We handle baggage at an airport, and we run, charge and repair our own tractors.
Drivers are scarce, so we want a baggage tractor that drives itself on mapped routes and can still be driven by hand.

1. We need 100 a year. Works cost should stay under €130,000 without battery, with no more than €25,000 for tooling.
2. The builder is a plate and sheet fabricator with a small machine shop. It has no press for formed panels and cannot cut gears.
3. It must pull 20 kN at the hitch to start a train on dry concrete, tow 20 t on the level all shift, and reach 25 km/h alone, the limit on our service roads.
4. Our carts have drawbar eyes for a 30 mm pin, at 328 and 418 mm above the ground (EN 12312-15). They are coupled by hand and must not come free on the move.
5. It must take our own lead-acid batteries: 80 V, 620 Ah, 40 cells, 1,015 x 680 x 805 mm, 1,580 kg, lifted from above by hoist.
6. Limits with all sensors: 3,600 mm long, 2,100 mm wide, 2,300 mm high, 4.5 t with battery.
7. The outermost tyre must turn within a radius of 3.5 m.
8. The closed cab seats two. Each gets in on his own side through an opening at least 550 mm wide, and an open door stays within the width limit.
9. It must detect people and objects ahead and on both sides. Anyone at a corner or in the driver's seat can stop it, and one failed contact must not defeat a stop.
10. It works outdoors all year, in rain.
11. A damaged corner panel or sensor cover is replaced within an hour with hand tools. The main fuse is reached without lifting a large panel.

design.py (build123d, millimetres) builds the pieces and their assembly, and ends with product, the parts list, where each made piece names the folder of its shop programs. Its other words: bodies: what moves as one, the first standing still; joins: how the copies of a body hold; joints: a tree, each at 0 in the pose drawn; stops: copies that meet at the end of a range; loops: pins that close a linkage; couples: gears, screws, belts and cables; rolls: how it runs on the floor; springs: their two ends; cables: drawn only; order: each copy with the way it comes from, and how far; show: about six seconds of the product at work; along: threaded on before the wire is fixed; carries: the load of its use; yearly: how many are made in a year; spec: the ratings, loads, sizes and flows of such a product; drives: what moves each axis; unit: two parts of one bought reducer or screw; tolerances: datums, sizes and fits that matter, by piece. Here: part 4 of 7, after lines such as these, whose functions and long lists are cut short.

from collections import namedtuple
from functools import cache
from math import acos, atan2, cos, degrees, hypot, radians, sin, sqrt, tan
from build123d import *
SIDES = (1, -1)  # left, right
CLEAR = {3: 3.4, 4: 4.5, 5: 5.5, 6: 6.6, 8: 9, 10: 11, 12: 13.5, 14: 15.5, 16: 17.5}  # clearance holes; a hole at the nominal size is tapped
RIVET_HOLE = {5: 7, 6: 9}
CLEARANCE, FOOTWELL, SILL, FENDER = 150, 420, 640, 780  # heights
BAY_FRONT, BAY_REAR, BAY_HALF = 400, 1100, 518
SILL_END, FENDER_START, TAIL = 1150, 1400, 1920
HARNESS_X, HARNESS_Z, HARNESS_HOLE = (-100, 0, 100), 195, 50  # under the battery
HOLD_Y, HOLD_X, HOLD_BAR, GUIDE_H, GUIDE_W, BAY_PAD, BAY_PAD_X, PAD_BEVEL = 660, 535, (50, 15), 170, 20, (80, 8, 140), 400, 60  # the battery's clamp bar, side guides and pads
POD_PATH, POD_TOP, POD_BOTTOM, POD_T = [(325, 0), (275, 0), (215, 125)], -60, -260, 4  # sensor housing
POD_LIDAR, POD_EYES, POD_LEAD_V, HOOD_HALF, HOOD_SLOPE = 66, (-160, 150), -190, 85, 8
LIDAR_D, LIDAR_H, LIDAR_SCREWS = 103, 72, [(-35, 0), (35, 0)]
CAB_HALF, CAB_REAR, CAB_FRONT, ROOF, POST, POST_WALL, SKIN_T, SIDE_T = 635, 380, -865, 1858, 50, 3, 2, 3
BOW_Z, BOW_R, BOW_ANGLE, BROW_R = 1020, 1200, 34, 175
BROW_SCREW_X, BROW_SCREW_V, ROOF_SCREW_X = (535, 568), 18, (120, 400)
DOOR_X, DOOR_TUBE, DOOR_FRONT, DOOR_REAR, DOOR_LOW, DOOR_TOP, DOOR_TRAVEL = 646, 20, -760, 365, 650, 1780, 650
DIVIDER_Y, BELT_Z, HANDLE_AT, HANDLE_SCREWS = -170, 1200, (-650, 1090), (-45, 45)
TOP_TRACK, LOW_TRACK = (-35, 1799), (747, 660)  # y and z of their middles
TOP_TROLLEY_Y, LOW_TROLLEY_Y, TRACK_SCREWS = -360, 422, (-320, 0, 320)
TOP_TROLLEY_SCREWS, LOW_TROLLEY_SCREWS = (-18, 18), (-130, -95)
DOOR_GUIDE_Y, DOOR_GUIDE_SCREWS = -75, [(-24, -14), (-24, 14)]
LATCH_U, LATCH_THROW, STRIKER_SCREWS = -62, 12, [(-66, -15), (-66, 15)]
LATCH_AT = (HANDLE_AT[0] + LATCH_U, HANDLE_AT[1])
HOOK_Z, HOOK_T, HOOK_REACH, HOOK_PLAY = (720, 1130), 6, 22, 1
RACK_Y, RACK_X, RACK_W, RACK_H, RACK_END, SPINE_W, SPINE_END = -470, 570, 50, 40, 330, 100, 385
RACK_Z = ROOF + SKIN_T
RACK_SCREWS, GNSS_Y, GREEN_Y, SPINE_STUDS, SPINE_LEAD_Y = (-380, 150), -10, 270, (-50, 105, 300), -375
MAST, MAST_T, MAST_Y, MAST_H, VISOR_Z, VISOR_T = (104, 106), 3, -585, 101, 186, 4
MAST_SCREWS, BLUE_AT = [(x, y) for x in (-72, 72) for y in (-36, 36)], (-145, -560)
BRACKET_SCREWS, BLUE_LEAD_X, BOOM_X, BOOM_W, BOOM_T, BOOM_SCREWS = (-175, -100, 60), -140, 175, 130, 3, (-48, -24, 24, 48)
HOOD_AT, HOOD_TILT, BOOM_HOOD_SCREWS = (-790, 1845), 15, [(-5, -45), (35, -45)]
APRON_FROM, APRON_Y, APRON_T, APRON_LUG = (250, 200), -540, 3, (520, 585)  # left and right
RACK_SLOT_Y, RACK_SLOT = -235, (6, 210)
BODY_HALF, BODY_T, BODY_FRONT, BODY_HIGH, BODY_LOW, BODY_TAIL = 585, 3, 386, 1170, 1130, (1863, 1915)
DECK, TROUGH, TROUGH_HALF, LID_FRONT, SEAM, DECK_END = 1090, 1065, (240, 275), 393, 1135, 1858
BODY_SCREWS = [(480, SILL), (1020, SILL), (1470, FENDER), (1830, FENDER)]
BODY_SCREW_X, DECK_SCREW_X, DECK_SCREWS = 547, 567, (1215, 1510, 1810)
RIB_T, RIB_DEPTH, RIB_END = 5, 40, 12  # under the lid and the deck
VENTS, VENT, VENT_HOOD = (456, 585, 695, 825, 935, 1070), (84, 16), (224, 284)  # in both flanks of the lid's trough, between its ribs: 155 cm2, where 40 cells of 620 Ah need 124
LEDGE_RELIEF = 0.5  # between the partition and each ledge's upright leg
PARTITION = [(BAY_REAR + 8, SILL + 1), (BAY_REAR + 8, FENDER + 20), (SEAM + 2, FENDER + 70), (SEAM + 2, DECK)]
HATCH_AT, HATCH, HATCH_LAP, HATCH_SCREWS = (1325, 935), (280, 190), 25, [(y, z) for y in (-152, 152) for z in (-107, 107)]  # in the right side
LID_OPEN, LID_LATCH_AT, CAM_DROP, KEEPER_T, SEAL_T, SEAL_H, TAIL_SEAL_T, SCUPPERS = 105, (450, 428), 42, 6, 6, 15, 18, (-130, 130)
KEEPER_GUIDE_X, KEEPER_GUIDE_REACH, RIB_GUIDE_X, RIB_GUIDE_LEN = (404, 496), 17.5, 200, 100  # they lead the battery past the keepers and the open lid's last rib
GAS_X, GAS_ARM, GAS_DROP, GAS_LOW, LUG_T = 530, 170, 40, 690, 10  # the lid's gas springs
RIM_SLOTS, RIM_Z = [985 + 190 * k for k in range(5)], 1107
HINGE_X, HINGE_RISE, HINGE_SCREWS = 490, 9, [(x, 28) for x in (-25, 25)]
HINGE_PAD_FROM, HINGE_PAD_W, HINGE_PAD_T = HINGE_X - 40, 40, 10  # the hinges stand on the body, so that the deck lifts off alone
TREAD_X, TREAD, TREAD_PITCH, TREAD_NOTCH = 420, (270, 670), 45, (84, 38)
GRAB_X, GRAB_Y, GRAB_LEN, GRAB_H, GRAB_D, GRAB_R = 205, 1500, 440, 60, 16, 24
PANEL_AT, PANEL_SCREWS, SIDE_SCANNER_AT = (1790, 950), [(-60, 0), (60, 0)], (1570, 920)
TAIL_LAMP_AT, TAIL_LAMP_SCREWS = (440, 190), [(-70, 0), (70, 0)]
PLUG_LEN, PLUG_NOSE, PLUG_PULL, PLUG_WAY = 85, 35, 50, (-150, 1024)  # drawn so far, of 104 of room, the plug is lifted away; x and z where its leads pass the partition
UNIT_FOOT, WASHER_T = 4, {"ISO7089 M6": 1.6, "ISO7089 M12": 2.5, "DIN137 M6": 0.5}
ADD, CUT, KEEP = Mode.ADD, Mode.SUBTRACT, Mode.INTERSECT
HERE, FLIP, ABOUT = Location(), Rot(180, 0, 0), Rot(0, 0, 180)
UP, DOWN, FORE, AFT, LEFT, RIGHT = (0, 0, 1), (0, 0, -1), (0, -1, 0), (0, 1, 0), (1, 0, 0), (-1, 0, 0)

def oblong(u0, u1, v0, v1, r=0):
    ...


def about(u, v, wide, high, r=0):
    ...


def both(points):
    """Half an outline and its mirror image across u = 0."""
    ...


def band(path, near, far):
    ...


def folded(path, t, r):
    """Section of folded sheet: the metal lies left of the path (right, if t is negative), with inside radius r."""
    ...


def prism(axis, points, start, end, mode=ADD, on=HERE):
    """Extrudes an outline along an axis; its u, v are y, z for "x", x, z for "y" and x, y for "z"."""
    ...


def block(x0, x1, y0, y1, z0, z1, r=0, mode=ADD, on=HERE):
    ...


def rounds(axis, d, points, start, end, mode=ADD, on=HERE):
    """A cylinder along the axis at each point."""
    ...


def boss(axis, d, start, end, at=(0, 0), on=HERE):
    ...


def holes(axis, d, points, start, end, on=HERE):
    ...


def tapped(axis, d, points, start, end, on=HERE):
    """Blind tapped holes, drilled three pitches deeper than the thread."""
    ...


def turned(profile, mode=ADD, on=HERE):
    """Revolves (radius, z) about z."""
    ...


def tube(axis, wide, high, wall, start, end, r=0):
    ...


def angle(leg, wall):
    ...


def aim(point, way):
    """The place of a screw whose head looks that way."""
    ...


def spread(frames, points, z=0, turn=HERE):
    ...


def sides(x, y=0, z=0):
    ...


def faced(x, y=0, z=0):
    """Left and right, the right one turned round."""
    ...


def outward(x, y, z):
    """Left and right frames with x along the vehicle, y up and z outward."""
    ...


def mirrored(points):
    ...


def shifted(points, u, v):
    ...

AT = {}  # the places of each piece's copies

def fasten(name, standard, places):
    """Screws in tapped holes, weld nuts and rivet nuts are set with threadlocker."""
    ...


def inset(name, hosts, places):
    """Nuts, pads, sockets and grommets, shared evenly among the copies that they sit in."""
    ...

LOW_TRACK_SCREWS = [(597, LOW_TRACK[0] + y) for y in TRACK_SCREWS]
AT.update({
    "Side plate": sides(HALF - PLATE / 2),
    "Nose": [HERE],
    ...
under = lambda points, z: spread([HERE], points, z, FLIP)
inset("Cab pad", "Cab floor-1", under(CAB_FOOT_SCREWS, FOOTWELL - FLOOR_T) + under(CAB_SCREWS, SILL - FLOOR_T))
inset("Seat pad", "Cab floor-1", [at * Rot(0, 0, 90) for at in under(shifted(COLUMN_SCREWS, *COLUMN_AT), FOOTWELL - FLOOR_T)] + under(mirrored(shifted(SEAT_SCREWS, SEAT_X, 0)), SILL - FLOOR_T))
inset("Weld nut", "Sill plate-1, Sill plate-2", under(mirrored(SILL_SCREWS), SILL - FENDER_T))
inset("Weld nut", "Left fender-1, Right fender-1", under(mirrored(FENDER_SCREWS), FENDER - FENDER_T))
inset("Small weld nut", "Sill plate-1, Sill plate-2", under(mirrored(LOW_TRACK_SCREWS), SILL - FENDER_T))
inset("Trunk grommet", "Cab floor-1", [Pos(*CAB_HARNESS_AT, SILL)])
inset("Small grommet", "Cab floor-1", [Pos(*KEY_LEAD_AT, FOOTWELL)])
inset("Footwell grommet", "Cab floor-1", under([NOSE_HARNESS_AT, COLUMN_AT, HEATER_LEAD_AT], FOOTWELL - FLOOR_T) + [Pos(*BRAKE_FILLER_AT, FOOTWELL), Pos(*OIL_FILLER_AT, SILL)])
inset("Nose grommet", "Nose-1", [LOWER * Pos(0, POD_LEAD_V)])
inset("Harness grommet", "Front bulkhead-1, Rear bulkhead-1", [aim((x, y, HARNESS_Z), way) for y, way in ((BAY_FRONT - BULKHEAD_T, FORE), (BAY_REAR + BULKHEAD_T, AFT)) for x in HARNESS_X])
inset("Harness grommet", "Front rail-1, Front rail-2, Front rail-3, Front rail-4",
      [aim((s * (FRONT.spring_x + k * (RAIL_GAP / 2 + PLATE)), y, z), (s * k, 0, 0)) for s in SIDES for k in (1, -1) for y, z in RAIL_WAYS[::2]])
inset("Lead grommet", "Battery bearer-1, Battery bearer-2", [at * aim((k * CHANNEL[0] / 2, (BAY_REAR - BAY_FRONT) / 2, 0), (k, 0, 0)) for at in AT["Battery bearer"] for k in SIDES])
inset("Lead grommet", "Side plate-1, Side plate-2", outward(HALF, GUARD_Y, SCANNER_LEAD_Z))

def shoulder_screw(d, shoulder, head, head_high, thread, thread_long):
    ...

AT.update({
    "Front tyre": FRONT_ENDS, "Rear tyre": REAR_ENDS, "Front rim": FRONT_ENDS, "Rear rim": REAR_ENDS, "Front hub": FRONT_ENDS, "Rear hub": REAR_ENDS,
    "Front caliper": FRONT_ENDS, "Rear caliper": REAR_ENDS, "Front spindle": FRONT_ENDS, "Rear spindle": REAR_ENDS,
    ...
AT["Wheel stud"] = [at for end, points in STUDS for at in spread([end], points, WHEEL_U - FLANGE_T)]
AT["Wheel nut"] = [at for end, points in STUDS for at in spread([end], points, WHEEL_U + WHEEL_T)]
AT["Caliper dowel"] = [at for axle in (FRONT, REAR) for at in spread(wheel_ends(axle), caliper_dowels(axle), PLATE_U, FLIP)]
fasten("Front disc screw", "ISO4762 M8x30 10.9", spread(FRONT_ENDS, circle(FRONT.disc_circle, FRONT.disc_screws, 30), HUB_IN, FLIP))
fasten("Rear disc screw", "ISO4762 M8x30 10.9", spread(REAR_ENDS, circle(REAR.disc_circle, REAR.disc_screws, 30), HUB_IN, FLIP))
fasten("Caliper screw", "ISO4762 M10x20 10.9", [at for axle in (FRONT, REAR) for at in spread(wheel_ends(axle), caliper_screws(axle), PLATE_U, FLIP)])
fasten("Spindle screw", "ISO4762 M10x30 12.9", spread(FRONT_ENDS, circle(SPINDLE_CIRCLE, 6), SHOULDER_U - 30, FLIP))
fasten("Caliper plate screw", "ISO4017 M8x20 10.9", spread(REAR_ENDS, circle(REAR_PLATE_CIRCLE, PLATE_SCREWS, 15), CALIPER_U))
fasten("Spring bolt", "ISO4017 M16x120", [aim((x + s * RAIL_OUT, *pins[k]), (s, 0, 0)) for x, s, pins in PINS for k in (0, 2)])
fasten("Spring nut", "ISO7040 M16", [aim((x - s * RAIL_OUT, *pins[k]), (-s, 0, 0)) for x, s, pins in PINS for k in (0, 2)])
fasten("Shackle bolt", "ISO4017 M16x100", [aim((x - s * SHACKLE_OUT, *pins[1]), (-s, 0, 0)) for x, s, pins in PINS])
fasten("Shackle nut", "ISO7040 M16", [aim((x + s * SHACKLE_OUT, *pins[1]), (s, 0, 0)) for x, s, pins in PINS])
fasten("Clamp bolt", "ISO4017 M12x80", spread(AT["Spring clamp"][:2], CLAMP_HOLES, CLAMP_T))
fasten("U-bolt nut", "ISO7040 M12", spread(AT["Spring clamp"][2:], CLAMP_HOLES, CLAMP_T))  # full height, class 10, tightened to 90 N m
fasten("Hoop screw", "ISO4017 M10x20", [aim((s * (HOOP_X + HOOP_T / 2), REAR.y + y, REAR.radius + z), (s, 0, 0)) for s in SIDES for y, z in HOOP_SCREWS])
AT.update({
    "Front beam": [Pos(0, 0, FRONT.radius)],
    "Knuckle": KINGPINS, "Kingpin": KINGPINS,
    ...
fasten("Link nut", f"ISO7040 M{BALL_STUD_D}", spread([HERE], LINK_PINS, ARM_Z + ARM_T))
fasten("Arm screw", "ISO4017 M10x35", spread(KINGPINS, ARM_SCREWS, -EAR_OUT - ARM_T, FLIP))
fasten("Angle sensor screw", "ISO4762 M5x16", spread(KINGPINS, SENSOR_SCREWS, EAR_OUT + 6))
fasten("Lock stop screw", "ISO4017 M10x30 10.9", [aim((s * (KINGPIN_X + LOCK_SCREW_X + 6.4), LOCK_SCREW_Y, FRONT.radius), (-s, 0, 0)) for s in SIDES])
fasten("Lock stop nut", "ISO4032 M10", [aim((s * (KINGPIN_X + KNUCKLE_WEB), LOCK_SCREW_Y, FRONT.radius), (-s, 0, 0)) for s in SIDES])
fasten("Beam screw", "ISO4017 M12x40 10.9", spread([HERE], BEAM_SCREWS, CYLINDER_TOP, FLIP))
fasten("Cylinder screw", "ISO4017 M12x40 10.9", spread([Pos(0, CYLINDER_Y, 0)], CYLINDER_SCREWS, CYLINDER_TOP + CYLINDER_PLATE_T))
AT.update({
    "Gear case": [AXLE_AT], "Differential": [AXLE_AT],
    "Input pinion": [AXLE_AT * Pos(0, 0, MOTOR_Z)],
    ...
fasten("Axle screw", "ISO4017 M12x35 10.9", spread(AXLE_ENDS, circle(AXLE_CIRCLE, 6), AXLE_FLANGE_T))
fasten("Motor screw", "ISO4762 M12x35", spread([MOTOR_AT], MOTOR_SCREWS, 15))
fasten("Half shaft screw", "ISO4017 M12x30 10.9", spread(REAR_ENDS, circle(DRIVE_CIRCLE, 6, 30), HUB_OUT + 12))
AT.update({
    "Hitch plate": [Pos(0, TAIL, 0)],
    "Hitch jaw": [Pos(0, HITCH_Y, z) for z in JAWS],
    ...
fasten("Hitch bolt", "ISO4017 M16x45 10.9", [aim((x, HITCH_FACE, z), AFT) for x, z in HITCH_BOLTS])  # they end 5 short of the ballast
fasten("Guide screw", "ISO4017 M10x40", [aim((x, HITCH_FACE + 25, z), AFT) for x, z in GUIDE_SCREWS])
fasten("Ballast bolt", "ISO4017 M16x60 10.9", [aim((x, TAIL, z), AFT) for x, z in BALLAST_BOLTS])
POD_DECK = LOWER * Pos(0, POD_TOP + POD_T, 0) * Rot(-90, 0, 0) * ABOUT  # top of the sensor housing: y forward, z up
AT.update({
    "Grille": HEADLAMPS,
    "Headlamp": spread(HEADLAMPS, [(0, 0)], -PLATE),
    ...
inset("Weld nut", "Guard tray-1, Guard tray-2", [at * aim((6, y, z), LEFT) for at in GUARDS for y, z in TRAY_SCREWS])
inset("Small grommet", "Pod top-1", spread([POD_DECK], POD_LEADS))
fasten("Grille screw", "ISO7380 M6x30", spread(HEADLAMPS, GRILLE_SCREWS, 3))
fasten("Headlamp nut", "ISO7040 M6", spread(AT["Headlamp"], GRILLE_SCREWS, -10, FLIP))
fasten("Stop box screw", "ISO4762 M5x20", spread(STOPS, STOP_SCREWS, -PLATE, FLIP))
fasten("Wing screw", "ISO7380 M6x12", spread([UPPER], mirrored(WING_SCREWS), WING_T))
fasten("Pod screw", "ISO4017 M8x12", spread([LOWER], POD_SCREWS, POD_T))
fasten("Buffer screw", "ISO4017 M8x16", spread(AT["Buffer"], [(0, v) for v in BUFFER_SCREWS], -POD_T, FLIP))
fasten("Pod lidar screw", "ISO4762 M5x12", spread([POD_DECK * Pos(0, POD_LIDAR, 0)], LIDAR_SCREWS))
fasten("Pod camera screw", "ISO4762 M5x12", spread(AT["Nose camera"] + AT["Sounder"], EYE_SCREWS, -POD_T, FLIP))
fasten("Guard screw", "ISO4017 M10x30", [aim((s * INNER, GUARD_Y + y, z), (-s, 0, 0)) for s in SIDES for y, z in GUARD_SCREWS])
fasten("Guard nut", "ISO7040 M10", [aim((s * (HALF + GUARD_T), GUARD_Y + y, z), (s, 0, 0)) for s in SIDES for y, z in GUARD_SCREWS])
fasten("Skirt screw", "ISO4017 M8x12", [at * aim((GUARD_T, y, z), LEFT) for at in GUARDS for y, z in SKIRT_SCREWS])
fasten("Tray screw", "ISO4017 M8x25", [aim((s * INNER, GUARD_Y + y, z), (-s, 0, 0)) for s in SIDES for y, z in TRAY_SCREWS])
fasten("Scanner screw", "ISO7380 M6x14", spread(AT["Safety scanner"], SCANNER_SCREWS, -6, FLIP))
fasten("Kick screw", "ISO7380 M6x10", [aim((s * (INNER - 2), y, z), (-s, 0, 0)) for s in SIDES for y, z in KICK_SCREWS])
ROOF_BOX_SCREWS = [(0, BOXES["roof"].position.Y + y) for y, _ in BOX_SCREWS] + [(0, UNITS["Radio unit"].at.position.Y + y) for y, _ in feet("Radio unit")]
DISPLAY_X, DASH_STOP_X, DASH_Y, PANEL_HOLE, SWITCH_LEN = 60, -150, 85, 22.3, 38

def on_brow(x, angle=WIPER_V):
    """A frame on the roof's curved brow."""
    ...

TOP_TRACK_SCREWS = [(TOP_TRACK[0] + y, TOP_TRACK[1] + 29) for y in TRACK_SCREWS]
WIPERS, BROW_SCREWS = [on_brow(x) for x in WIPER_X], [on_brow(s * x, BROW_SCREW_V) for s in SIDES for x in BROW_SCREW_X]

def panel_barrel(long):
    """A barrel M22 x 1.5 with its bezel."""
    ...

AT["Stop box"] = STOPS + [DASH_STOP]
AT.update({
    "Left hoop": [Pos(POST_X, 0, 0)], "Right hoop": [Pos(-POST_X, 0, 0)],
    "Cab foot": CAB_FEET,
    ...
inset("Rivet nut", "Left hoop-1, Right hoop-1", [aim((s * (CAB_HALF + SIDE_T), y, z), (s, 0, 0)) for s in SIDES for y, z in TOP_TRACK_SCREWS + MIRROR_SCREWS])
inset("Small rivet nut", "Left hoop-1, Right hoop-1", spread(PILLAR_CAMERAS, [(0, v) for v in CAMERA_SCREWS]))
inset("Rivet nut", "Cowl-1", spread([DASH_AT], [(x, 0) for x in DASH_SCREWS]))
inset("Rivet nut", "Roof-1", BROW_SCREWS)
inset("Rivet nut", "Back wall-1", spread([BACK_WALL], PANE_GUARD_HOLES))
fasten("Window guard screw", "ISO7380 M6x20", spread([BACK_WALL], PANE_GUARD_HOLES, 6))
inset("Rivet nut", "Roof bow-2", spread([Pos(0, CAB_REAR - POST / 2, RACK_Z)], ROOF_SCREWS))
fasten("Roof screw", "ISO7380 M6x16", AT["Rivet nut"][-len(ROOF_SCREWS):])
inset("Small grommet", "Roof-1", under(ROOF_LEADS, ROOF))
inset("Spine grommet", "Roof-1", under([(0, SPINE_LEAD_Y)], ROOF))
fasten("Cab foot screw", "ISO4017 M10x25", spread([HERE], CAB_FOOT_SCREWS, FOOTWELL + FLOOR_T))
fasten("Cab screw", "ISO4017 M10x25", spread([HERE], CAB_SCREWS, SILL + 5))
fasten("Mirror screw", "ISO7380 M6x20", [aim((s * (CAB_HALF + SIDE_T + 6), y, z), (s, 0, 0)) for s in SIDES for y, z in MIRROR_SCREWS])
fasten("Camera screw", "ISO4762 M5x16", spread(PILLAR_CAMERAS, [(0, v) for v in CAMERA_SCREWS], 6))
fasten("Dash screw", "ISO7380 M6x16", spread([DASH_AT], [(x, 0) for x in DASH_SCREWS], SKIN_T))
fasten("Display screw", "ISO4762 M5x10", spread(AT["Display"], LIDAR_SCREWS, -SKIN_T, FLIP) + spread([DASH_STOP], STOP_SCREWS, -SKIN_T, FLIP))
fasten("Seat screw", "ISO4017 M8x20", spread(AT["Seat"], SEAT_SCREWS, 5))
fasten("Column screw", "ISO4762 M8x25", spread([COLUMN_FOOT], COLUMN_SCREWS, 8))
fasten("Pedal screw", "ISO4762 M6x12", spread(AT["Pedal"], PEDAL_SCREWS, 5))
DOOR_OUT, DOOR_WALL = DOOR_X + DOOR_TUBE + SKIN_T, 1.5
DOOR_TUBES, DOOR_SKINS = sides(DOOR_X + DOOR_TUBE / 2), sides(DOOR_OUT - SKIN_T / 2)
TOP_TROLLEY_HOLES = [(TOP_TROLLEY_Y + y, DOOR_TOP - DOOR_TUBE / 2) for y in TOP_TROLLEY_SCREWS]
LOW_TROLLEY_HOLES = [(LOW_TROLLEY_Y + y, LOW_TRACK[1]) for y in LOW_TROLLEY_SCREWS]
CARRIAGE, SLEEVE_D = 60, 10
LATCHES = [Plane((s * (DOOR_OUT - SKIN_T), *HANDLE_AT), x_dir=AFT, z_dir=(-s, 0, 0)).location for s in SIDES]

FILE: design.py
@cache
def make_top_track():
    half = (DOOR_TRAVEL + CARRIAGE) / 2
    with BuildPart() as part:  # x from the cab's side
        block(0, 30, -half - 40, half + 40, -15, 15)
        block(0, 4, -half - 40, half + 40, 15, 41)
        block(3, 27, -half, half, -12, 12, mode=CUT)
        block(4, 12, -half, half, -15, 0, mode=CUT)
        holes("x", CLEAR[6], [(y, 29) for y in TRACK_SCREWS], 0, 4)
    return part.part


@cache
def make_top_trolley():
    tab = DOOR_X - CAB_HALF - SIDE_T
    with BuildPart() as part:
        block(3.1, 26.9, -CARRIAGE / 2, CARRIAGE / 2, -11.95, 11.9)
        block(4.5, tab, -CARRIAGE / 2, CARRIAGE / 2, -17, -11)
        block(2, tab, -CARRIAGE / 2, CARRIAGE / 2, -40, -16)
        holes("x", 6, shifted(TOP_TROLLEY_HOLES, -TOP_TROLLEY_Y, -TOP_TRACK[1]), 0, tab)
    return part.part


@cache
def make_track_buffer():
    with BuildPart() as part:
        boss("y", 30, 0, 45)
    return part.part


@cache
def make_low_track():
    half = (DOOR_TRAVEL + CARRIAGE) / 2
    with BuildPart() as part:  # x from the door's inner face
        block(-40, -10, -half - 4, half + 4, -20, 20)
        block(-58, -40, -half - 4, half + 4, -20, -16)
        block(-37, -13, -half, half, -17, 17, mode=CUT)
        block(-14, -10, -half, half, -8, 8, mode=CUT)
        holes("z", CLEAR[6], [(LOW_TRACK_SCREWS[0][0] - DOOR_X, y) for y in TRACK_SCREWS], -20, -16)
    return part.part

@cache
def make_low_trolley():
    with BuildPart() as part:
        block(-36.9, -13.1, -CARRIAGE / 2, CARRIAGE / 2, -16.95, 16.95)
        block(-14, -5, -CARRIAGE / 2, CARRIAGE / 2, -6, 6)
        block(-6, 0, LOW_TROLLEY_SCREWS[0] - 12, CARRIAGE / 2, -10, 10)
        holes("x", 6, [(y, 0) for y in LOW_TROLLEY_SCREWS], -6, 0)
    return part.part


AT.update({
    "Door hoop": DOOR_TUBES,
    "Door post": [at * Pos(0, DOOR_REAR - DOOR_TUBE / 2, 0) for at in DOOR_TUBES],
    "Door rail": [at * Pos(0, 0, z) for at in DOOR_TUBES for z in (LOW_TRACK[1], BELT_Z)],
    "Door sleeve": [aim((s * DOOR_X, y, z), (s, 0, 0)) for s in SIDES for y, z in TOP_TROLLEY_HOLES + LOW_TROLLEY_HOLES],
    "Door skin": DOOR_SKINS, "Window frame": DOOR_SKINS, "Door glass": DOOR_SKINS,
    "Window bar": faced(DOOR_OUT + 1, DIVIDER_Y),
    "Door handle": outward(DOOR_OUT, *HANDLE_AT),
    "Latch case": LATCHES, "Latch bolt": LATCHES,
    "Door striker": sides(CAB_HALF - SIDE_T / 2, *LATCH_AT),
    "Door hook": [Pos(s * DOOR_X, DOOR_FRONT + DOOR_TUBE, z) * Rot(0, 90 - 90 * s, 0) for s in SIDES for z in HOOK_Z],
    "Door guide": faced(DOOR_X, DOOR_GUIDE_Y, SILL),
    "Top track": faced(CAB_HALF + SIDE_T, *TOP_TRACK),
    "Top trolley": faced(CAB_HALF + SIDE_T, TOP_TROLLEY_Y, TOP_TRACK[1]),
    "Track buffer": sides(CAB_HALF + SIDE_T + 15.5, TOP_TRACK[0] + (DOOR_TRAVEL + CARRIAGE) / 2 + 40, TOP_TRACK[1]),
    "Low track": faced(DOOR_X, *LOW_TRACK),
    "Low trolley": [Pos(s * DOOR_X, LOW_TROLLEY_Y, LOW_TRACK[1]) * Rot(0, 90 - 90 * s, 0) for s in SIDES],
})
fasten("Trolley washer", "ISO7089 M6", spread(AT["Door sleeve"], [(0, 0)], DOOR_TUBE + SKIN_T))
fasten("Trolley screw", "ISO7380 M6x30", spread(AT["Trolley washer"], [(0, 0)], WASHER_T["ISO7089 M6"]))
fasten("Handle screw", "ISO7380 M6x12", spread(LATCHES, [(0, v) for v in HANDLE_SCREWS], 2))
fasten("Striker screw", "ISO7380 M6x14", [aim((s * (CAB_HALF + SIDE_T), y, z), (s, 0, 0)) for s in SIDES for y, z in shifted(STRIKER_SCREWS, *LATCH_AT)])
fasten("Striker nut", "ISO7040 M6", spread(AT["Striker screw"], [(0, 0)], -2 * SIDE_T, FLIP))
fasten("Door guide screw", "ISO7380 M6x12", spread(AT["Door guide"], DOOR_GUIDE_SCREWS, 6))
fasten("Top track screw", "ISO7380 M6x20", [aim((s * (CAB_HALF + SIDE_T + 4), y, z), (s, 0, 0)) for s in SIDES for y, z in TOP_TRACK_SCREWS])
fasten("Low track screw", "ISO7380 M6x14", spread([HERE], mirrored(LOW_TRACK_SCREWS), SILL + 4))


# ---------------------------------------------------------------- Roof rack with sensors and signal lamps

RACK_MID, RACK_TOP, RACK_FACE, RACK_BACK = RACK_Z + RACK_H / 2, RACK_Z + RACK_H, RACK_Y - RACK_W / 2, RACK_Y + RACK_W / 2
RACK_HALF, RACK_WALL, BRACKET_T, SOCKET_D = RACK_X + RACK_W / 2, 3, 4, 18
BRACKET_TOP, BRACKET_SCREW_Z = RACK_Z + BRACKET_T, RACK_MID + 8
MAST_AT = Pos(0, MAST_Y, BRACKET_TOP)
BOOM_HOOD = Pos(BOOM_X, *HOOD_AT) * Rot(HOOD_TILT, 0, 0)
VISOR = [(95, 95), (95, -105, 95)]


@cache
def make_rack_front():
    with BuildPart() as part:
        tube("x", RACK_W, RACK_H, RACK_WALL, -RACK_HALF, RACK_HALF, 4)
        holes("y", RIVET_HOLE[6], [(x, BRACKET_SCREW_Z - RACK_MID) for x in BRACKET_SCREWS] + [(BOOM_X + x, 0) for x in BOOM_SCREWS], -RACK_W, 0)
        holes("y", 22, [(0, 0)], -RACK_W, RACK_W)  # ways of the leads
        holes("y", 16, [(BOOM_X, 0)], -RACK_W, 0)
        holes("y", 17, [(BLUE_LEAD_X, 4)], -RACK_W, 0)
    return part.part


def rack_apron(start):
    """A flange along the rack's front, with a lug that is bent down onto the brow."""
    foot, z = (on_brow(0, BROW_SCREW_V) * Pos(0, -16)).position, RACK_Z + 4
    knee = foot.Y + (z - foot.Z) * tan(radians(BOW_ANGLE + BROW_SCREW_V))
    prism("x", folded([(RACK_FACE, z), (knee, z), (foot.Y, foot.Z)], -APRON_T, 3), *APRON_LUG)
    prism("z", [(start, RACK_FACE), (start, APRON_Y, 6), (APRON_LUG[0] - 4, APRON_Y, 6), (APRON_LUG[0] - 4, knee + 5), (APRON_LUG[0], knee + 5), (APRON_LUG[0], RACK_FACE)], z, z + APRON_T)
    for at in BROW_SCREWS[: len(BROW_SCREW_X)]:
        holes("z", CLEAR[6], [(0, 0)], 0, APRON_T, at)


@cache
def make_left_rack_apron():
    with BuildPart() as part:
        rack_apron(APRON_FROM[0])
    return part.part


@cache
def make_right_rack_apron():
    with BuildPart() as part:
        rack_apron(APRON_FROM[1])
        mirror(about=Plane.YZ, mode=Mode.REPLACE)
    return part.part


def rack_slot():
    """The leads are fished through it."""
    prism("z", about(0, RACK_SLOT_Y, *RACK_SLOT, RACK_SLOT[0] / 2), 0, RACK_H, CUT)


@cache
def make_slot_strip():
    wide, long = RACK_SLOT
    with BuildPart() as part:  # keeps the rain out of a slot
        prism("z", about(0, 0, wide + 0.6, long + 0.6, wide / 2 + 0.3), -RACK_WALL - 2, 0)
        prism("z", about(0, 0, wide + 3, long + 3, wide / 2 + 1.5), 0, 1)
    return part.part


@cache
def make_rack_side():
    with BuildPart() as part:
        tube("y", RACK_W, RACK_H, RACK_WALL, RACK_BACK, RACK_END, 4)
        holes("z", SOCKET_D, [(0, GNSS_Y), (0, GREEN_Y)], 0, RACK_H)
        holes("z", 17, [(0, GNSS_Y), (0, GREEN_Y)], -RACK_H, 0)
        holes("z", RIVET_HOLE[6], [(0, y) for y in RACK_SCREWS], -RACK_H, 0)
        rack_slot()
    return part.part


@cache
def make_rack_spine():
    with BuildPart() as part:
        tube("y", SPINE_W, RACK_H, RACK_WALL, RACK_BACK, SPINE_END, 4)
        holes("z", SOCKET_D, [(0, y) for y in SPINE_STUDS], 0, RACK_H)
        holes("z", 17, [(0, y) for y in SPINE_STUDS], -RACK_H, 0)
        holes("z", 25, [(0, SPINE_LEAD_Y)], -RACK_H, 0)
        holes("z", RIVET_HOLE[6], ROOF_BOX_SCREWS, -RACK_H, 0)
        rack_slot()
    return part.part


def end_cap(wide):
    prism("y", about(0, 0, wide, RACK_H, 4), 0, 4)
    prism("y", about(0, 0, wide - 2 * RACK_WALL + 0.2, RACK_H - 2 * RACK_WALL + 0.2, 2), -12, 0)


@cache
def make_rack_cap():
    with BuildPart() as part:
        end_cap(RACK_W)
    return part.part


@cache
def make_spine_cap():
    with BuildPart() as part:
        end_cap(SPINE_W)
    return part.part


@cache
def make_roof_bracket():
    with BuildPart() as part:
        for x0, x1 in ((-195, -32), (32, 90)):
            prism("x", folded([(RACK_FACE, RACK_TOP + 4), (RACK_FACE, RACK_Z), (RACK_FACE - 40, RACK_Z)], -BRACKET_T, 4), x0, x1)
        prism("z", [(-195, RACK_FACE - 14), (-195, -615, 40), (-100, -615), (-85, -650, 10), (90, -650, 10), (90, RACK_FACE - 14)], RACK_Z, BRACKET_TOP)
        holes("y", CLEAR[6], [(x, BRACKET_SCREW_Z) for x in BRACKET_SCREWS], RACK_FACE - BRACKET_T, RACK_FACE)
        holes("y", 16, [(BLUE_LEAD_X, RACK_MID + 4)], RACK_FACE - BRACKET_T, RACK_FACE)
        holes("z", RIVET_HOLE[5], shifted(MAST_SCREWS, 0, MAST_Y), RACK_Z, BRACKET_TOP)
        holes("z", 12.5, [BLUE_AT], RACK_Z, BRACKET_TOP)
    return part.part


@cache
def make_lidar_mast():
    half, deep, top = MAST[0] / 2, MAST[1] / 2, MAST_H - MAST_T
    with BuildPart() as part:
        prism("y", folded([(-half - 30, 0), (-half, 0), (-half, top), (half, top), (half, 0), (half + 30, 0)], MAST_T, 3), 5 - deep, deep - 5)
        prism("x", folded([(-deep, 2), (-deep, top), (deep, top), (deep, 32)], MAST_T, 3), 5 - half, half - 5)  # the lead leaves under the back
        holes("z", CLEAR[5], MAST_SCREWS, 0, MAST_T)
        holes("z", CLEAR[5], LIDAR_SCREWS, top, MAST_H)
        holes("z", 20, [(0, 0)], top, MAST_H)
    return part.part


@cache
def make_visor():
    with BuildPart() as part:
        prism("z", both(VISOR), 0, VISOR_T)
    return part.part


@cache
def make_visor_post():
    back, rear, over = MAST[1] / 2 + MAST_T, VISOR[0][1], VISOR_Z + VISOR_T + 0.2
    with BuildPart() as part:  # it runs on over the visor as a fin
        prism("x", [(back, 36), (back + 18, 36), (rear + 16, VISOR_Z - 30), (rear + 16, over + 24, 10), (-30, over + 4), (-30, over), (rear, over), (rear, VISOR_Z), (back, VISOR_Z)], -VISOR_T / 2, VISOR_T / 2)
    return part.part


@cache
def make_visor_trim():
    line = [(95, 90), (95, -105, 95), (-95, -105, 95), (-95, 90)]
    with BuildPart() as part:  # rubber edge strip
        prism("z", band(line, 5, -6), -3, 7)
        prism("z", band(line, 0, -7), 0, 4, CUT)
    return part.part


@cache
def make_left_boom():
    cheek = BOOM_W / 2 + BOOM_T
    with BuildPart() as part:
        prism("z", folded([(12, RACK_FACE), (cheek, RACK_FACE), (cheek, -850)], -BOOM_T, 4), 1740, RACK_TOP)
        prism("x", [(RACK_FACE, RACK_TOP), (-525, RACK_TOP), (-850, 1800, 12), (-850, 1765, 12), (-640, 1800, 100), (-530, RACK_Z + 2), (RACK_FACE, RACK_Z + 2)], -100, 100, KEEP)
        holes("y", CLEAR[6], [(x, RACK_MID) for x in BOOM_SCREWS if x > 0], RACK_FACE - BOOM_T, RACK_FACE)
        holes("x", CLEAR[5], BOOM_HOOD_SCREWS, 0, cheek, Pos(0, *HOOD_AT) * Rot(HOOD_TILT, 0, 0))
    return part.part


@cache
def make_right_boom():
    with BuildPart() as part:
        add(mirror(make_left_boom(), Plane.YZ, mode=Mode.PRIVATE))
    return part.part


@cache
def make_boom_hood():
    half = BOOM_W / 2
    with BuildPart() as part:
        prism("y", folded([(-half, -58), (-half, 0), (half, 0), (half, -58)], -BOOM_T, 3), -25, 75)
        prism("z", both([(half - 6, 0), (half - 6, -92, half - 6)]), -BOOM_T, 0)
        holes("x", RIVET_HOLE[5], BOOM_HOOD_SCREWS, -half, half)
        holes("z", CLEAR[5], shifted(LIDAR_SCREWS, 0, -10), -BOOM_T, 0)
    return part.part


def stud():
    boss("z", 12, -12, 0)  # hollow M12 x 1, with the lead inside


@cache
def make_stud_socket():
    with BuildPart() as part:  # welded flush into the tube
        turned(oblong(6, SOCKET_D / 2 - 0.03, -12, 0))
    return part.part


@cache
def make_satellite_antenna():
    with BuildPart() as part:
        stud()
        turned([(0, 0), (16, 0), (16, 26), (74, 34), (74, 48, 6), (0, 56)])
    return part.part


@cache
def make_small_antenna():
    with BuildPart() as part:
        stud()
        turned([(0, 0), (50, 0), (44, 78, 30), (0, 80)])
    return part.part


@cache
def make_large_antenna():
    with BuildPart() as part:
        stud()
        turned([(0, 0), (74, 0), (74, 12), (60, 72, 16), (0, 74)])
    return part.part


@cache
def make_beacon_base():
    with BuildPart() as part:
        stud()
        turned([(0, 0), (64, 0), (64, 12), (54, 28), (0, 28)])
    return part.part


def lens(d, high):
    turned([(d / 2, 0), (d / 2 - 4, high, 18), (0, high), (0, high - 3), (d / 2 - 7, high - 3, 15), (d / 2 - 3, 0)])


@cache
def make_beacon_lens():
    with BuildPart() as part:
        lens(100, 76)
    return part.part


@cache
def make_mode_lamp():
    with BuildPart() as part:
        stud()
        turned([(0, 0), (46, 0), (46, 12), (40, 14), (38, 52, 22), (0, 54)])
    return part.part


@cache
def make_blanking_plug():
    with BuildPart() as part:
        stud()
        boss("z", 20, 0, 5)
    return part.part


BEACONS = [Pos(0, SPINE_STUDS[2], RACK_TOP), Pos(RACK_X, GREEN_Y, RACK_TOP)]
AT.update({
    "Rack front": [Pos(0, RACK_Y, RACK_MID)],
    "Rack side": sides(RACK_X, 0, RACK_MID),
    "Rack spine": [Pos(0, 0, RACK_MID)],
    "Left rack apron": [HERE], "Right rack apron": [HERE],
    "Slot strip": [Pos(x, RACK_SLOT_Y, RACK_TOP) for x in (RACK_X, -RACK_X, 0)],
    "Rack cap": [Pos(s * RACK_HALF, RACK_Y, RACK_MID) * Rot(0, 0, -90 * s) for s in SIDES] + sides(RACK_X, RACK_END, RACK_MID),
    "Spine cap": [Pos(0, SPINE_END, RACK_MID)],
    "Roof bracket": [HERE],
    "Lidar mast": [MAST_AT],
    "Visor post": [MAST_AT], "Visor": [MAST_AT * Pos(0, 0, VISOR_Z)], "Visor trim": [MAST_AT * Pos(0, 0, VISOR_Z)],
    "Left boom": [Pos(BOOM_X, 0, 0)], "Right boom": [Pos(BOOM_X, 0, 0)],
    "Boom hood": [BOOM_HOOD],
    "Lidar": [POD_DECK * Pos(0, POD_LIDAR, -POD_T) * FLIP, MAST_AT * Pos(0, 0, MAST_H), BOOM_HOOD * Pos(0, -10, -BOOM_T) * FLIP],
    "Satellite antenna": sides(RACK_X, GNSS_Y, RACK_TOP),
    "Small antenna": [Pos(0, SPINE_STUDS[0], RACK_TOP)],
    "Large antenna": [Pos(0, SPINE_STUDS[1], RACK_TOP)],
    "Orange beacon base": BEACONS[:1], "Green beacon base": BEACONS[1:],
    "Orange beacon lens": [BEACONS[0] * Pos(0, 0, 28)], "Green beacon lens": [BEACONS[1] * Pos(0, 0, 28)],
    "Mode lamp": [Pos(*BLUE_AT, BRACKET_TOP)], "Mode lamp nut": [Pos(*BLUE_AT, RACK_Z)],
    "Blanking plug": [Pos(-RACK_X, GREEN_Y, RACK_TOP)],
})
inset("Stud socket", "Rack side-1, Rack side-2", spread([HERE], mirrored([(RACK_X, GNSS_Y), (RACK_X, GREEN_Y)]), RACK_TOP))
inset("Stud socket", "Rack spine-1", [Pos(0, y, RACK_TOP) for y in SPINE_STUDS])
inset("Rivet nut", "Rack side-1, Rack side-2", under(mirrored([(RACK_X, y) for y in RACK_SCREWS]), RACK_Z))
inset("Rivet nut", "Rack spine-1", under(ROOF_BOX_SCREWS, RACK_Z))
inset("Rivet nut", "Rack front-1", [aim((x, RACK_FACE, z), FORE) for x, z in [(x, BRACKET_SCREW_Z) for x in BRACKET_SCREWS] + [(BOOM_X + x, RACK_MID) for x in BOOM_SCREWS]])
inset("Small rivet nut", "Roof bracket-1", spread([MAST_AT], MAST_SCREWS))
inset("Small rivet nut", "Boom hood-1", [BOOM_HOOD * aim((s * BOOM_W / 2, y, z), (s, 0, 0)) for s in SIDES for y, z in BOOM_HOOD_SCREWS])
inset("Small grommet", "Roof bracket-1, Rack front-1", [aim((BLUE_LEAD_X, RACK_FACE - BRACKET_T, RACK_MID + 4), FORE), aim((BOOM_X, RACK_FACE, RACK_MID), FORE)])
fasten("Rack screw", "ISO7380 M6x16", spread([HERE], mirrored([(RACK_X, y) for y in RACK_SCREWS]), ROOF, FLIP))
fasten("Apron screw", "ISO7380 M6x16", spread(BROW_SCREWS, [(0, 0)], APRON_T))
fasten("Bracket screw", "ISO7380 M6x20", [aim((x, RACK_FACE - BRACKET_T, BRACKET_SCREW_Z), FORE) for x in BRACKET_SCREWS])
fasten("Boom screw", "ISO7380 M6x16", [aim((BOOM_X + x, RACK_FACE - BOOM_T, RACK_MID), FORE) for x in BOOM_SCREWS])
fasten("Mast screw", "ISO7380 M5x14", spread([MAST_AT], MAST_SCREWS, MAST_T))
fasten("Mast lidar screw", "ISO4762 M5x12", spread([MAST_AT], LIDAR_SCREWS, MAST_H - MAST_T, FLIP))
fasten("Boom lidar screw", "ISO7380 M5x12", spread([BOOM_HOOD], shifted(LIDAR_SCREWS, 0, -10)))
fasten("Boom hood screw", "ISO7380 M5x14", [BOOM_HOOD * aim((s * (BOOM_W / 2 + BOOM_T), y, z), (s, 0, 0)) for s in SIDES for y, z in BOOM_HOOD_SCREWS])


# ---------------------------------------------------------------- Rear body, deck and battery lid

BODY_IN = BODY_HALF - BODY_T
DECK_LINE = [(4 - BODY_IN, DECK), (-TROUGH_HALF[1], DECK), (-TROUGH_HALF[0], TROUGH), (TROUGH_HALF[0], TROUGH), (TROUGH_HALF[1], DECK), (BODY_IN - 4, DECK)]
LEDGE, LEDGE_Y, TAIL_FOOT = (30, 3), (LID_FRONT + DECK_END) / 2, FENDER + 6
UNDER_TROUGH = folded(DECK_LINE, -BODY_T, 4)[len(DECK_LINE) + 1 : -1]
TAIL_LEN = hypot(BODY_TAIL[1] - BODY_TAIL[0], BODY_LOW - TAIL_FOOT)
TAIL_PANEL = Pos(0, BODY_TAIL[1], TAIL_FOOT) * Rot(0, 0, 180) * Rot(90 - degrees(atan2(BODY_TAIL[1] - BODY_TAIL[0], BODY_LOW - TAIL_FOOT)), 0, 0)
HINGES = sides(HINGE_X, SEAM, DECK)
PANELS, SIDE_SCANNERS = outward(BODY_HALF, *PANEL_AT), outward(BODY_HALF, *SIDE_SCANNER_AT)
TREAD_T, TREAD_RIB = 2, (26, 4, 1.5)
TREAD_RIBS = [((i - 2) * TREAD_PITCH, (j - 6) * TREAD_PITCH, 45 if (i + j) % 2 else -45) for i in range(5) for j in range(13)]
GRAB_FEET = mirrored([(GRAB_X, GRAB_Y + k * GRAB_LEN / 2) for k in SIDES])
LID_AXIS = SEAM, DECK + HINGE_RISE
GAS_LEN = LID_AXIS[1] - GAS_DROP - GAS_LOW
GAS_STROKE = (Pos(0, *LID_AXIS) * Rot(-LID_OPEN, 0, 0) * Pos(0, -GAS_ARM, -GAS_DROP)).position.sub(Vector(0, SEAM - GAS_ARM, GAS_LOW)).length - GAS_LEN
LID_LATCHES = sides(*LID_LATCH_AT, DECK)
TAIL_DECK_V = (DECK + 3 - TAIL_FOOT) * TAIL_LEN / (BODY_LOW - TAIL_FOOT)  # where the deck meets the tail panel


@cache
def make_left_body_side():
    low = BODY_T + 3  # the panel ends where the bends of its feet do
    with BuildPart() as part:
        prism("x", [(BODY_FRONT, SILL + low + 4), (SILL_END - 4, SILL + low + 4), (FENDER_START - 4, FENDER + low + 4), (BODY_TAIL[1] - 0.6, FENDER + low + 4), (BODY_TAIL[0], BODY_LOW),
                    (935, BODY_LOW, 60), (800, BODY_HIGH, 60), (BODY_FRONT, BODY_HIGH, 10)], BODY_IN, BODY_HALF)
        for (start, z), (end, _) in (BODY_SCREWS[:2], BODY_SCREWS[2:]):
            prism("y", folded([(BODY_HALF, z + 30), (BODY_HALF, z), (BODY_SCREW_X - 17, z)], -BODY_T, 3), start - 50, end + 50)
        holes("z", CLEAR[8], [(BODY_SCREW_X, y) for y, z in BODY_SCREWS], SILL, FENDER + BODY_T)
        block(HOLD_X - 12, HOLD_X + 10, HOLD_Y - 12, HOLD_Y + 12, SILL, SILL + BODY_T, 4, CUT)  # for the battery's tie rod
        for y in RIM_SLOTS:
            prism("x", about(y, RIM_Z, 110, 18, 9), BODY_IN, BODY_HALF, CUT)
        for at in (PANEL_AT, SIDE_SCANNER_AT):
            holes("x", CLEAR[5], shifted(PANEL_SCREWS if at == PANEL_AT else LIDAR_SCREWS, *at), BODY_IN, BODY_HALF)
            holes("x", 18, [at], BODY_IN, BODY_HALF)
        holes("x", 20, [(560, 975)], BODY_IN, BODY_HALF)
    return part.part


@cache
def make_right_body_side():
    with BuildPart() as part:
        add(mirror(make_left_body_side(), Plane.YZ, mode=Mode.PRIVATE))
        prism("x", about(*HATCH_AT, *HATCH, 20), -BODY_HALF, -BODY_IN, CUT)  # to the fuses and the main contactor
        holes("x", RIVET_HOLE[6], shifted(HATCH_SCREWS, *HATCH_AT), -BODY_HALF, -BODY_IN)
    return part.part


@cache
def make_fuse_hatch():
    with BuildPart() as part:
        prism("z", about(0, 0, *(size + 2 * HATCH_LAP for size in HATCH), 12), 0, SKIN_T)
        holes("z", CLEAR[6], HATCH_SCREWS, 0, SKIN_T)
    return part.part


@cache
def make_tail_panel():
    with BuildPart() as part:
        block(-BODY_IN, BODY_IN, 4, TAIL_LEN, -BODY_T, 0)
        for x, v in mirrored([TAIL_LAMP_AT]):
            holes("z", CLEAR[5], shifted(TAIL_LAMP_SCREWS, x, v), -BODY_T, 0)
            holes("z", 18, [(x, v)], -BODY_T, 0)
        for k in range(-2, 3):
            prism("z", about(k * 190, TAIL_LEN - 23, 110, 18, 9), -BODY_T, 0, CUT)
        for x in SCUPPERS:  # the trough drains through these
            prism("z", about(x, TAIL_DECK_V + TROUGH - DECK + 5, 150, 16, 8), -BODY_T, 0, CUT)
    return part.part


@cache
def make_body_front():
    with BuildPart() as part:  # braces the body's sides behind the cab
        prism("y", oblong(-BODY_IN, BODY_IN, SILL + 20, DECK), 0, BODY_T)
    return part.part


@cache
def make_partition():
    (leg, wall), top, pad = LEDGE, DECK - BODY_T, DECK - HINGE_PAD_T
    notch_x, notch_z = BODY_IN - wall - LEDGE_RELIEF, top - leg - LEDGE_RELIEF
    step = [(HINGE_PAD_FROM, top), (HINGE_PAD_FROM, pad), (BODY_IN - leg, pad), (BODY_IN - leg, top - wall), (notch_x, top - wall), (notch_x, notch_z), (BODY_IN, notch_z),
            (BODY_IN, SILL)]  # round the hinge's pad and the ledge, which bears with its level leg only
    with BuildPart() as part:  # keeps the battery's gas from the contactors and fuses, and carries the deck's front edge; its joints get seam sealer
        prism("x", folded(PARTITION, -BODY_T, 3), -BODY_IN, BODY_IN)
        prism("y", UNDER_TROUGH + both(step)[::-1], BAY_REAR, SEAM + 10, KEEP)
        holes("y", HARNESS_HOLE, [PLUG_WAY], SEAM, SEAM + 10)
    return part.part


@cache
def make_hinge_pad():
    with BuildPart() as part:  # from the hinge's axis
        block(HINGE_PAD_FROM - HINGE_X, BODY_IN - LEDGE[0] - HINGE_X, 2, 2 + HINGE_PAD_W, -HINGE_PAD_T / 2, HINGE_PAD_T / 2)
        holes("z", 6, HINGE_SCREWS, -HINGE_PAD_T, HINGE_PAD_T)
    return part.part


@cache
def make_deck_rib():
    end, top = BODY_IN - LEDGE[0] - 4, DECK - BODY_T
    with BuildPart() as part:  # its ends clear the gas springs, which lie along the open lid
        prism("y", UNDER_TROUGH + both([(end, top), (end, top - RIB_END, 6), (TROUGH_HALF[1], TROUGH - BODY_T - RIB_DEPTH, 100)])[::-1], -RIB_T / 2, RIB_T / 2)
    return part.part

@cache
def make_rib_guide():
    top = TROUGH - BODY_T
    with BuildPart() as part:  # slopes from the lid to the edge of its last rib
        prism("x", [(0, top - RIB_DEPTH), (RIB_GUIDE_LEN, top - 4), (RIB_GUIDE_LEN, top), (0, top)], -RIB_T / 2, RIB_T / 2)
    return part.part


@cache
def make_ledge():
    with BuildPart() as part:  # drilled toward both ends, so that it serves either side
        prism("y", angle(*LEDGE), LID_FRONT - LEDGE_Y, DECK_END - LEDGE_Y)
        holes("z", RIVET_HOLE[6], [(BODY_IN - DECK_SCREW_X, s * (y - LEDGE_Y)) for s in SIDES for y in DECK_SCREWS], 0, LEDGE[1])
    return part.part


@cache
def make_deck():
    with BuildPart() as part:
        prism("y", folded(DECK_LINE, -BODY_T, 4), SEAM + 2, DECK_END)
        holes("z", CLEAR[6], mirrored([(DECK_SCREW_X, y) for y in DECK_SCREWS]), DECK - BODY_T, DECK)
        for s in SIDES:
            block(s * (HINGE_PAD_FROM - 1), s * BODY_IN, SEAM, SEAM + HINGE_PAD_W + 3, DECK - BODY_T, DECK, mode=CUT)
        holes("z", CLEAR[8], GRAB_FEET, TROUGH - BODY_T, TROUGH)
    return part.part


@cache
def make_battery_lid():
    with BuildPart() as part:
        prism("y", folded(DECK_LINE, -BODY_T, 4), LID_FRONT, SEAM - 2)
        holes("z", RIVET_HOLE[6], mirrored([(HINGE_X + x, SEAM - y) for x, y in HINGE_SCREWS]), DECK - BODY_T, DECK)
        holes("z", PANEL_HOLE, mirrored([LID_LATCH_AT]), DECK - BODY_T, DECK)
        for s in SIDES:
            flank = Pos(s * sum(TROUGH_HALF) / 2, 0, (TROUGH + DECK) / 2) * Rot(0, -s * degrees(atan2(DECK - TROUGH, TROUGH_HALF[1] - TROUGH_HALF[0])), 0)
            for y in VENTS:
                prism("z", about(0, y, *VENT[::-1], VENT[1] / 2), -BODY_T - 1, 1, CUT, flank)
    return part.part


@cache
def make_vent_hood():
    with BuildPart() as part:  # keeps the rain out of a row of vents
        prism("z", about(0, 0, VENT_HOOD[1] - VENT_HOOD[0], SEAM - LID_FRONT - 20, 6), 0, SKIN_T)
    return part.part


def seal_strip(thick):
    """A strip along the deck's section between the ledges, which shed their water clear of the battery and the power plate."""
    end = BODY_IN - LEDGE[0] - 1
    prism("y", folded([(-end, 0), *shifted(DECK_LINE[1:-1], 0, -DECK), (end, 0)], -SEAL_H, 4), 0, thick)


@cache
def make_lid_seal():
    with BuildPart() as part:  # at both ends of the lid, whose edges press it to 4
        seal_strip(SEAL_T)
    return part.part


@cache
def make_tail_seal():
    with BuildPart() as part:  # the deck's edge presses it in; the trough drains over it
        seal_strip(TAIL_SEAL_T)
    return part.part


@cache
def make_lid_latch():
    with BuildPart() as part:
        panel_barrel(CAM_DROP - 4)
        holes("z", 12.05, [(0, 0)], -CAM_DROP, 5)
    return part.part


@cache
def make_latch_handle():
    with BuildPart() as part:  # a quarter turn frees the lid, which is then lifted by it
        boss("z", 12, -CAM_DROP, 10)
        boss("z", 20, 5.05, 30)
        prism("y", about(0, 35, 70, 14, 6), -7, 7)
        prism("z", about(0, 0, 8, 8), -CAM_DROP - 3.8, -CAM_DROP)
        holes("z", 5, [(0, 0)], -CAM_DROP - 4, 8 - CAM_DROP)
    return part.part


@cache
def make_latch_cam():
    with BuildPart() as part:  # its flanks are ramps that draw the lid down
        prism("z", oblong(-10, 10, -34, 10, 6), -4, 0)
        for s in SIDES:
            prism("y", [(s * 3, 0), (s * 10, -2.5), (s * 10, 0)], -34, -12, CUT)
        prism("z", about(0, 0, 8.1, 8.1), -4, 0, CUT)
    return part.part


@cache
def make_keeper_guide():
    with BuildPart() as part:  # slopes out past the keeper's nose from below and from above, beside the cam's sweep
        prism("x", [(0, -48), (KEEPER_GUIDE_REACH, -8, 4), (KEEPER_GUIDE_REACH, KEEPER_T + 1, 4), (0, 25)], -3, 3)
    return part.part


@cache
def make_lid_keeper():
    with BuildPart() as part:  # the latch's cam turns in under it
        prism("z", both([(40, 0), (25, 17, 6)]), 0, KEEPER_T)
    return part.part


def gas_lug(foot):
    """An eye for a gas spring's pin, so far from the face that it is welded to."""
    back = -16 if foot > 0 else 16
    prism("x", both([(30, foot), (12, back, 10)])[:: 1 if foot < 0 else -1], -LUG_T / 2, LUG_T / 2)
    holes("x", 6, [(0, 0)], -LUG_T, LUG_T)


@cache
def make_lid_lug():
    with BuildPart() as part:
        gas_lug(GAS_DROP - HINGE_RISE - BODY_T)
    return part.part


@cache
def make_body_lug():
    with BuildPart() as part:
        gas_lug(SILL + BODY_T - GAS_LOW)
    return part.part


@cache
def make_gas_spring_tube():
    with BuildPart() as part:
        turned([(4.03, 40), (9, 40), (9, GAS_LEN - 30, 3), (4, GAS_LEN - 26), (4, GAS_LEN - 6), (0, GAS_LEN - 6), (0, GAS_LEN - 36), (7.5, GAS_LEN - 36), (7.5, 55), (4.03, 55)])
        boss("x", 17, -5.9, 5.9, (0, GAS_LEN))
        holes("x", 8.1, [(0, GAS_LEN)], -6, 6)
    return part.part


@cache
def make_gas_spring_rod():
    with BuildPart() as part:  # its piston meets the tube's gland when the lid is open
        boss("z", 8, 6, 55 + GAS_STROKE)
        boss("z", 14.94, 55 + GAS_STROKE, 65 + GAS_STROKE)
        boss("x", 17, -5.9, 5.9)
        holes("x", 8.1, [(0, 0)], -6, 6)
    return part.part


@cache
def make_gas_spring_pin():
    with BuildPart() as part:
        shoulder_screw(8, 12, 13, 5.5, 6, 11)
    return part.part


def tread_plate(hand):
    """It runs up to the seam, and is notched there for the hinge."""
    long, wide, high = TREAD_RIB
    with BuildPart(mode=Mode.PRIVATE) as rib:
        with BuildSketch():
            RectangleRounded(long + 2 * high, wide + 2 * high, 1.5 + high)
        with BuildSketch(Plane.XY.offset(high)):
            RectangleRounded(long, wide, 1.5)
        loft()
    prism("z", about(0, 0, *TREAD), 0, TREAD_T)
    prism("z", about(hand * (HINGE_X - TREAD_X), TREAD[1] / 2, TREAD_NOTCH[0], 2 * TREAD_NOTCH[1]), 0, TREAD_T, CUT)
    for z, mode in ((TREAD_T, ADD), (0, CUT)):
        with Locations(*(Pos(x, y, z) * Rot(0, 0, a) for x, y, a in TREAD_RIBS)):
            add(rib.part, mode=mode)


@cache
def make_tread_plate():
    with BuildPart() as part:
        tread_plate(1)
    return part.part


@cache
def make_handed_tread_plate():
    with BuildPart() as part:
        tread_plate(-1)
    return part.part


@cache
def make_hinge_leaf():
    with BuildPart() as part:  # the leaf on the body's hinge pad, with the pin
        block(-40, 40, 9, 42, 0, 4, 3)
        for s in SIDES:
            boss("x", 16, s * 20.2, s * 40, (0, HINGE_RISE))
            block(s * 20.2, s * 40, 2, 12, 0, 6)
        boss("x", 7.9, -21, 21, (0, HINGE_RISE))
        holes("z", CLEAR[6], HINGE_SCREWS, 0, 4)
    return part.part


@cache
def make_hinge_flap():
    with BuildPart() as part:
        block(-40, 40, -42, -9, 0, 4, 3)
        boss("x", 16, -20, 20, (0, HINGE_RISE))
        block(-20, 20, -12, -2, 0, 6)
        holes("x", 8, [(0, HINGE_RISE)], -21, 21)
        holes("z", CLEAR[6], [(x, -y) for x, y in HINGE_SCREWS], 0, 4)
    return part.part


@cache
def make_grab_rail():
    half = GRAB_LEN / 2
    with BuildPart() as part:
        with BuildLine(Plane.YZ) as path:
            FilletPolyline((-half, 0), (-half, GRAB_H), (half, GRAB_H), (half, 0), radius=GRAB_R)
        with BuildSketch():
            with Locations((0, -half)):
                Circle(GRAB_D / 2)
        sweep(path=path.line)
        tapped("z", 8, [(0, -half), (0, half)], 0, 16)
    return part.part


@cache
def make_rail_boot():
    with BuildPart() as part:
        turned([(GRAB_D / 2 - 0.4, 0), (22, 0), (22, 5), (14, 34), (GRAB_D / 2 - 0.4, 34)])
    return part.part


@cache
def make_inching_panel():
    with BuildPart() as part:  # forward, stop, reverse
        prism("z", about(0, 0, 160, 72, 8), 0, 24)
        holes("z", 22, [(0, 0)], 14, 24)
        rounds("z", 26, [(-52, 0), (52, 0)], 24, 32)
        holes("z", 5, PANEL_SCREWS, 0, 10)
    return part.part


@cache
def make_side_scanner():
    with BuildPart() as part:
        prism("z", about(0, 0, 110, 130, 10), 0, 40)
        prism("y", both([(42, 30), (42, 78, 40)]), -50, 20)
        holes("z", 5, LIDAR_SCREWS, 0, 10)
    return part.part


@cache
def make_tail_lamp():
    with BuildPart() as part:
        prism("z", about(0, 0, 200, 90, 14), 0, 26)
        holes("z", 5, TAIL_LAMP_SCREWS, 0, 10)
    return part.part
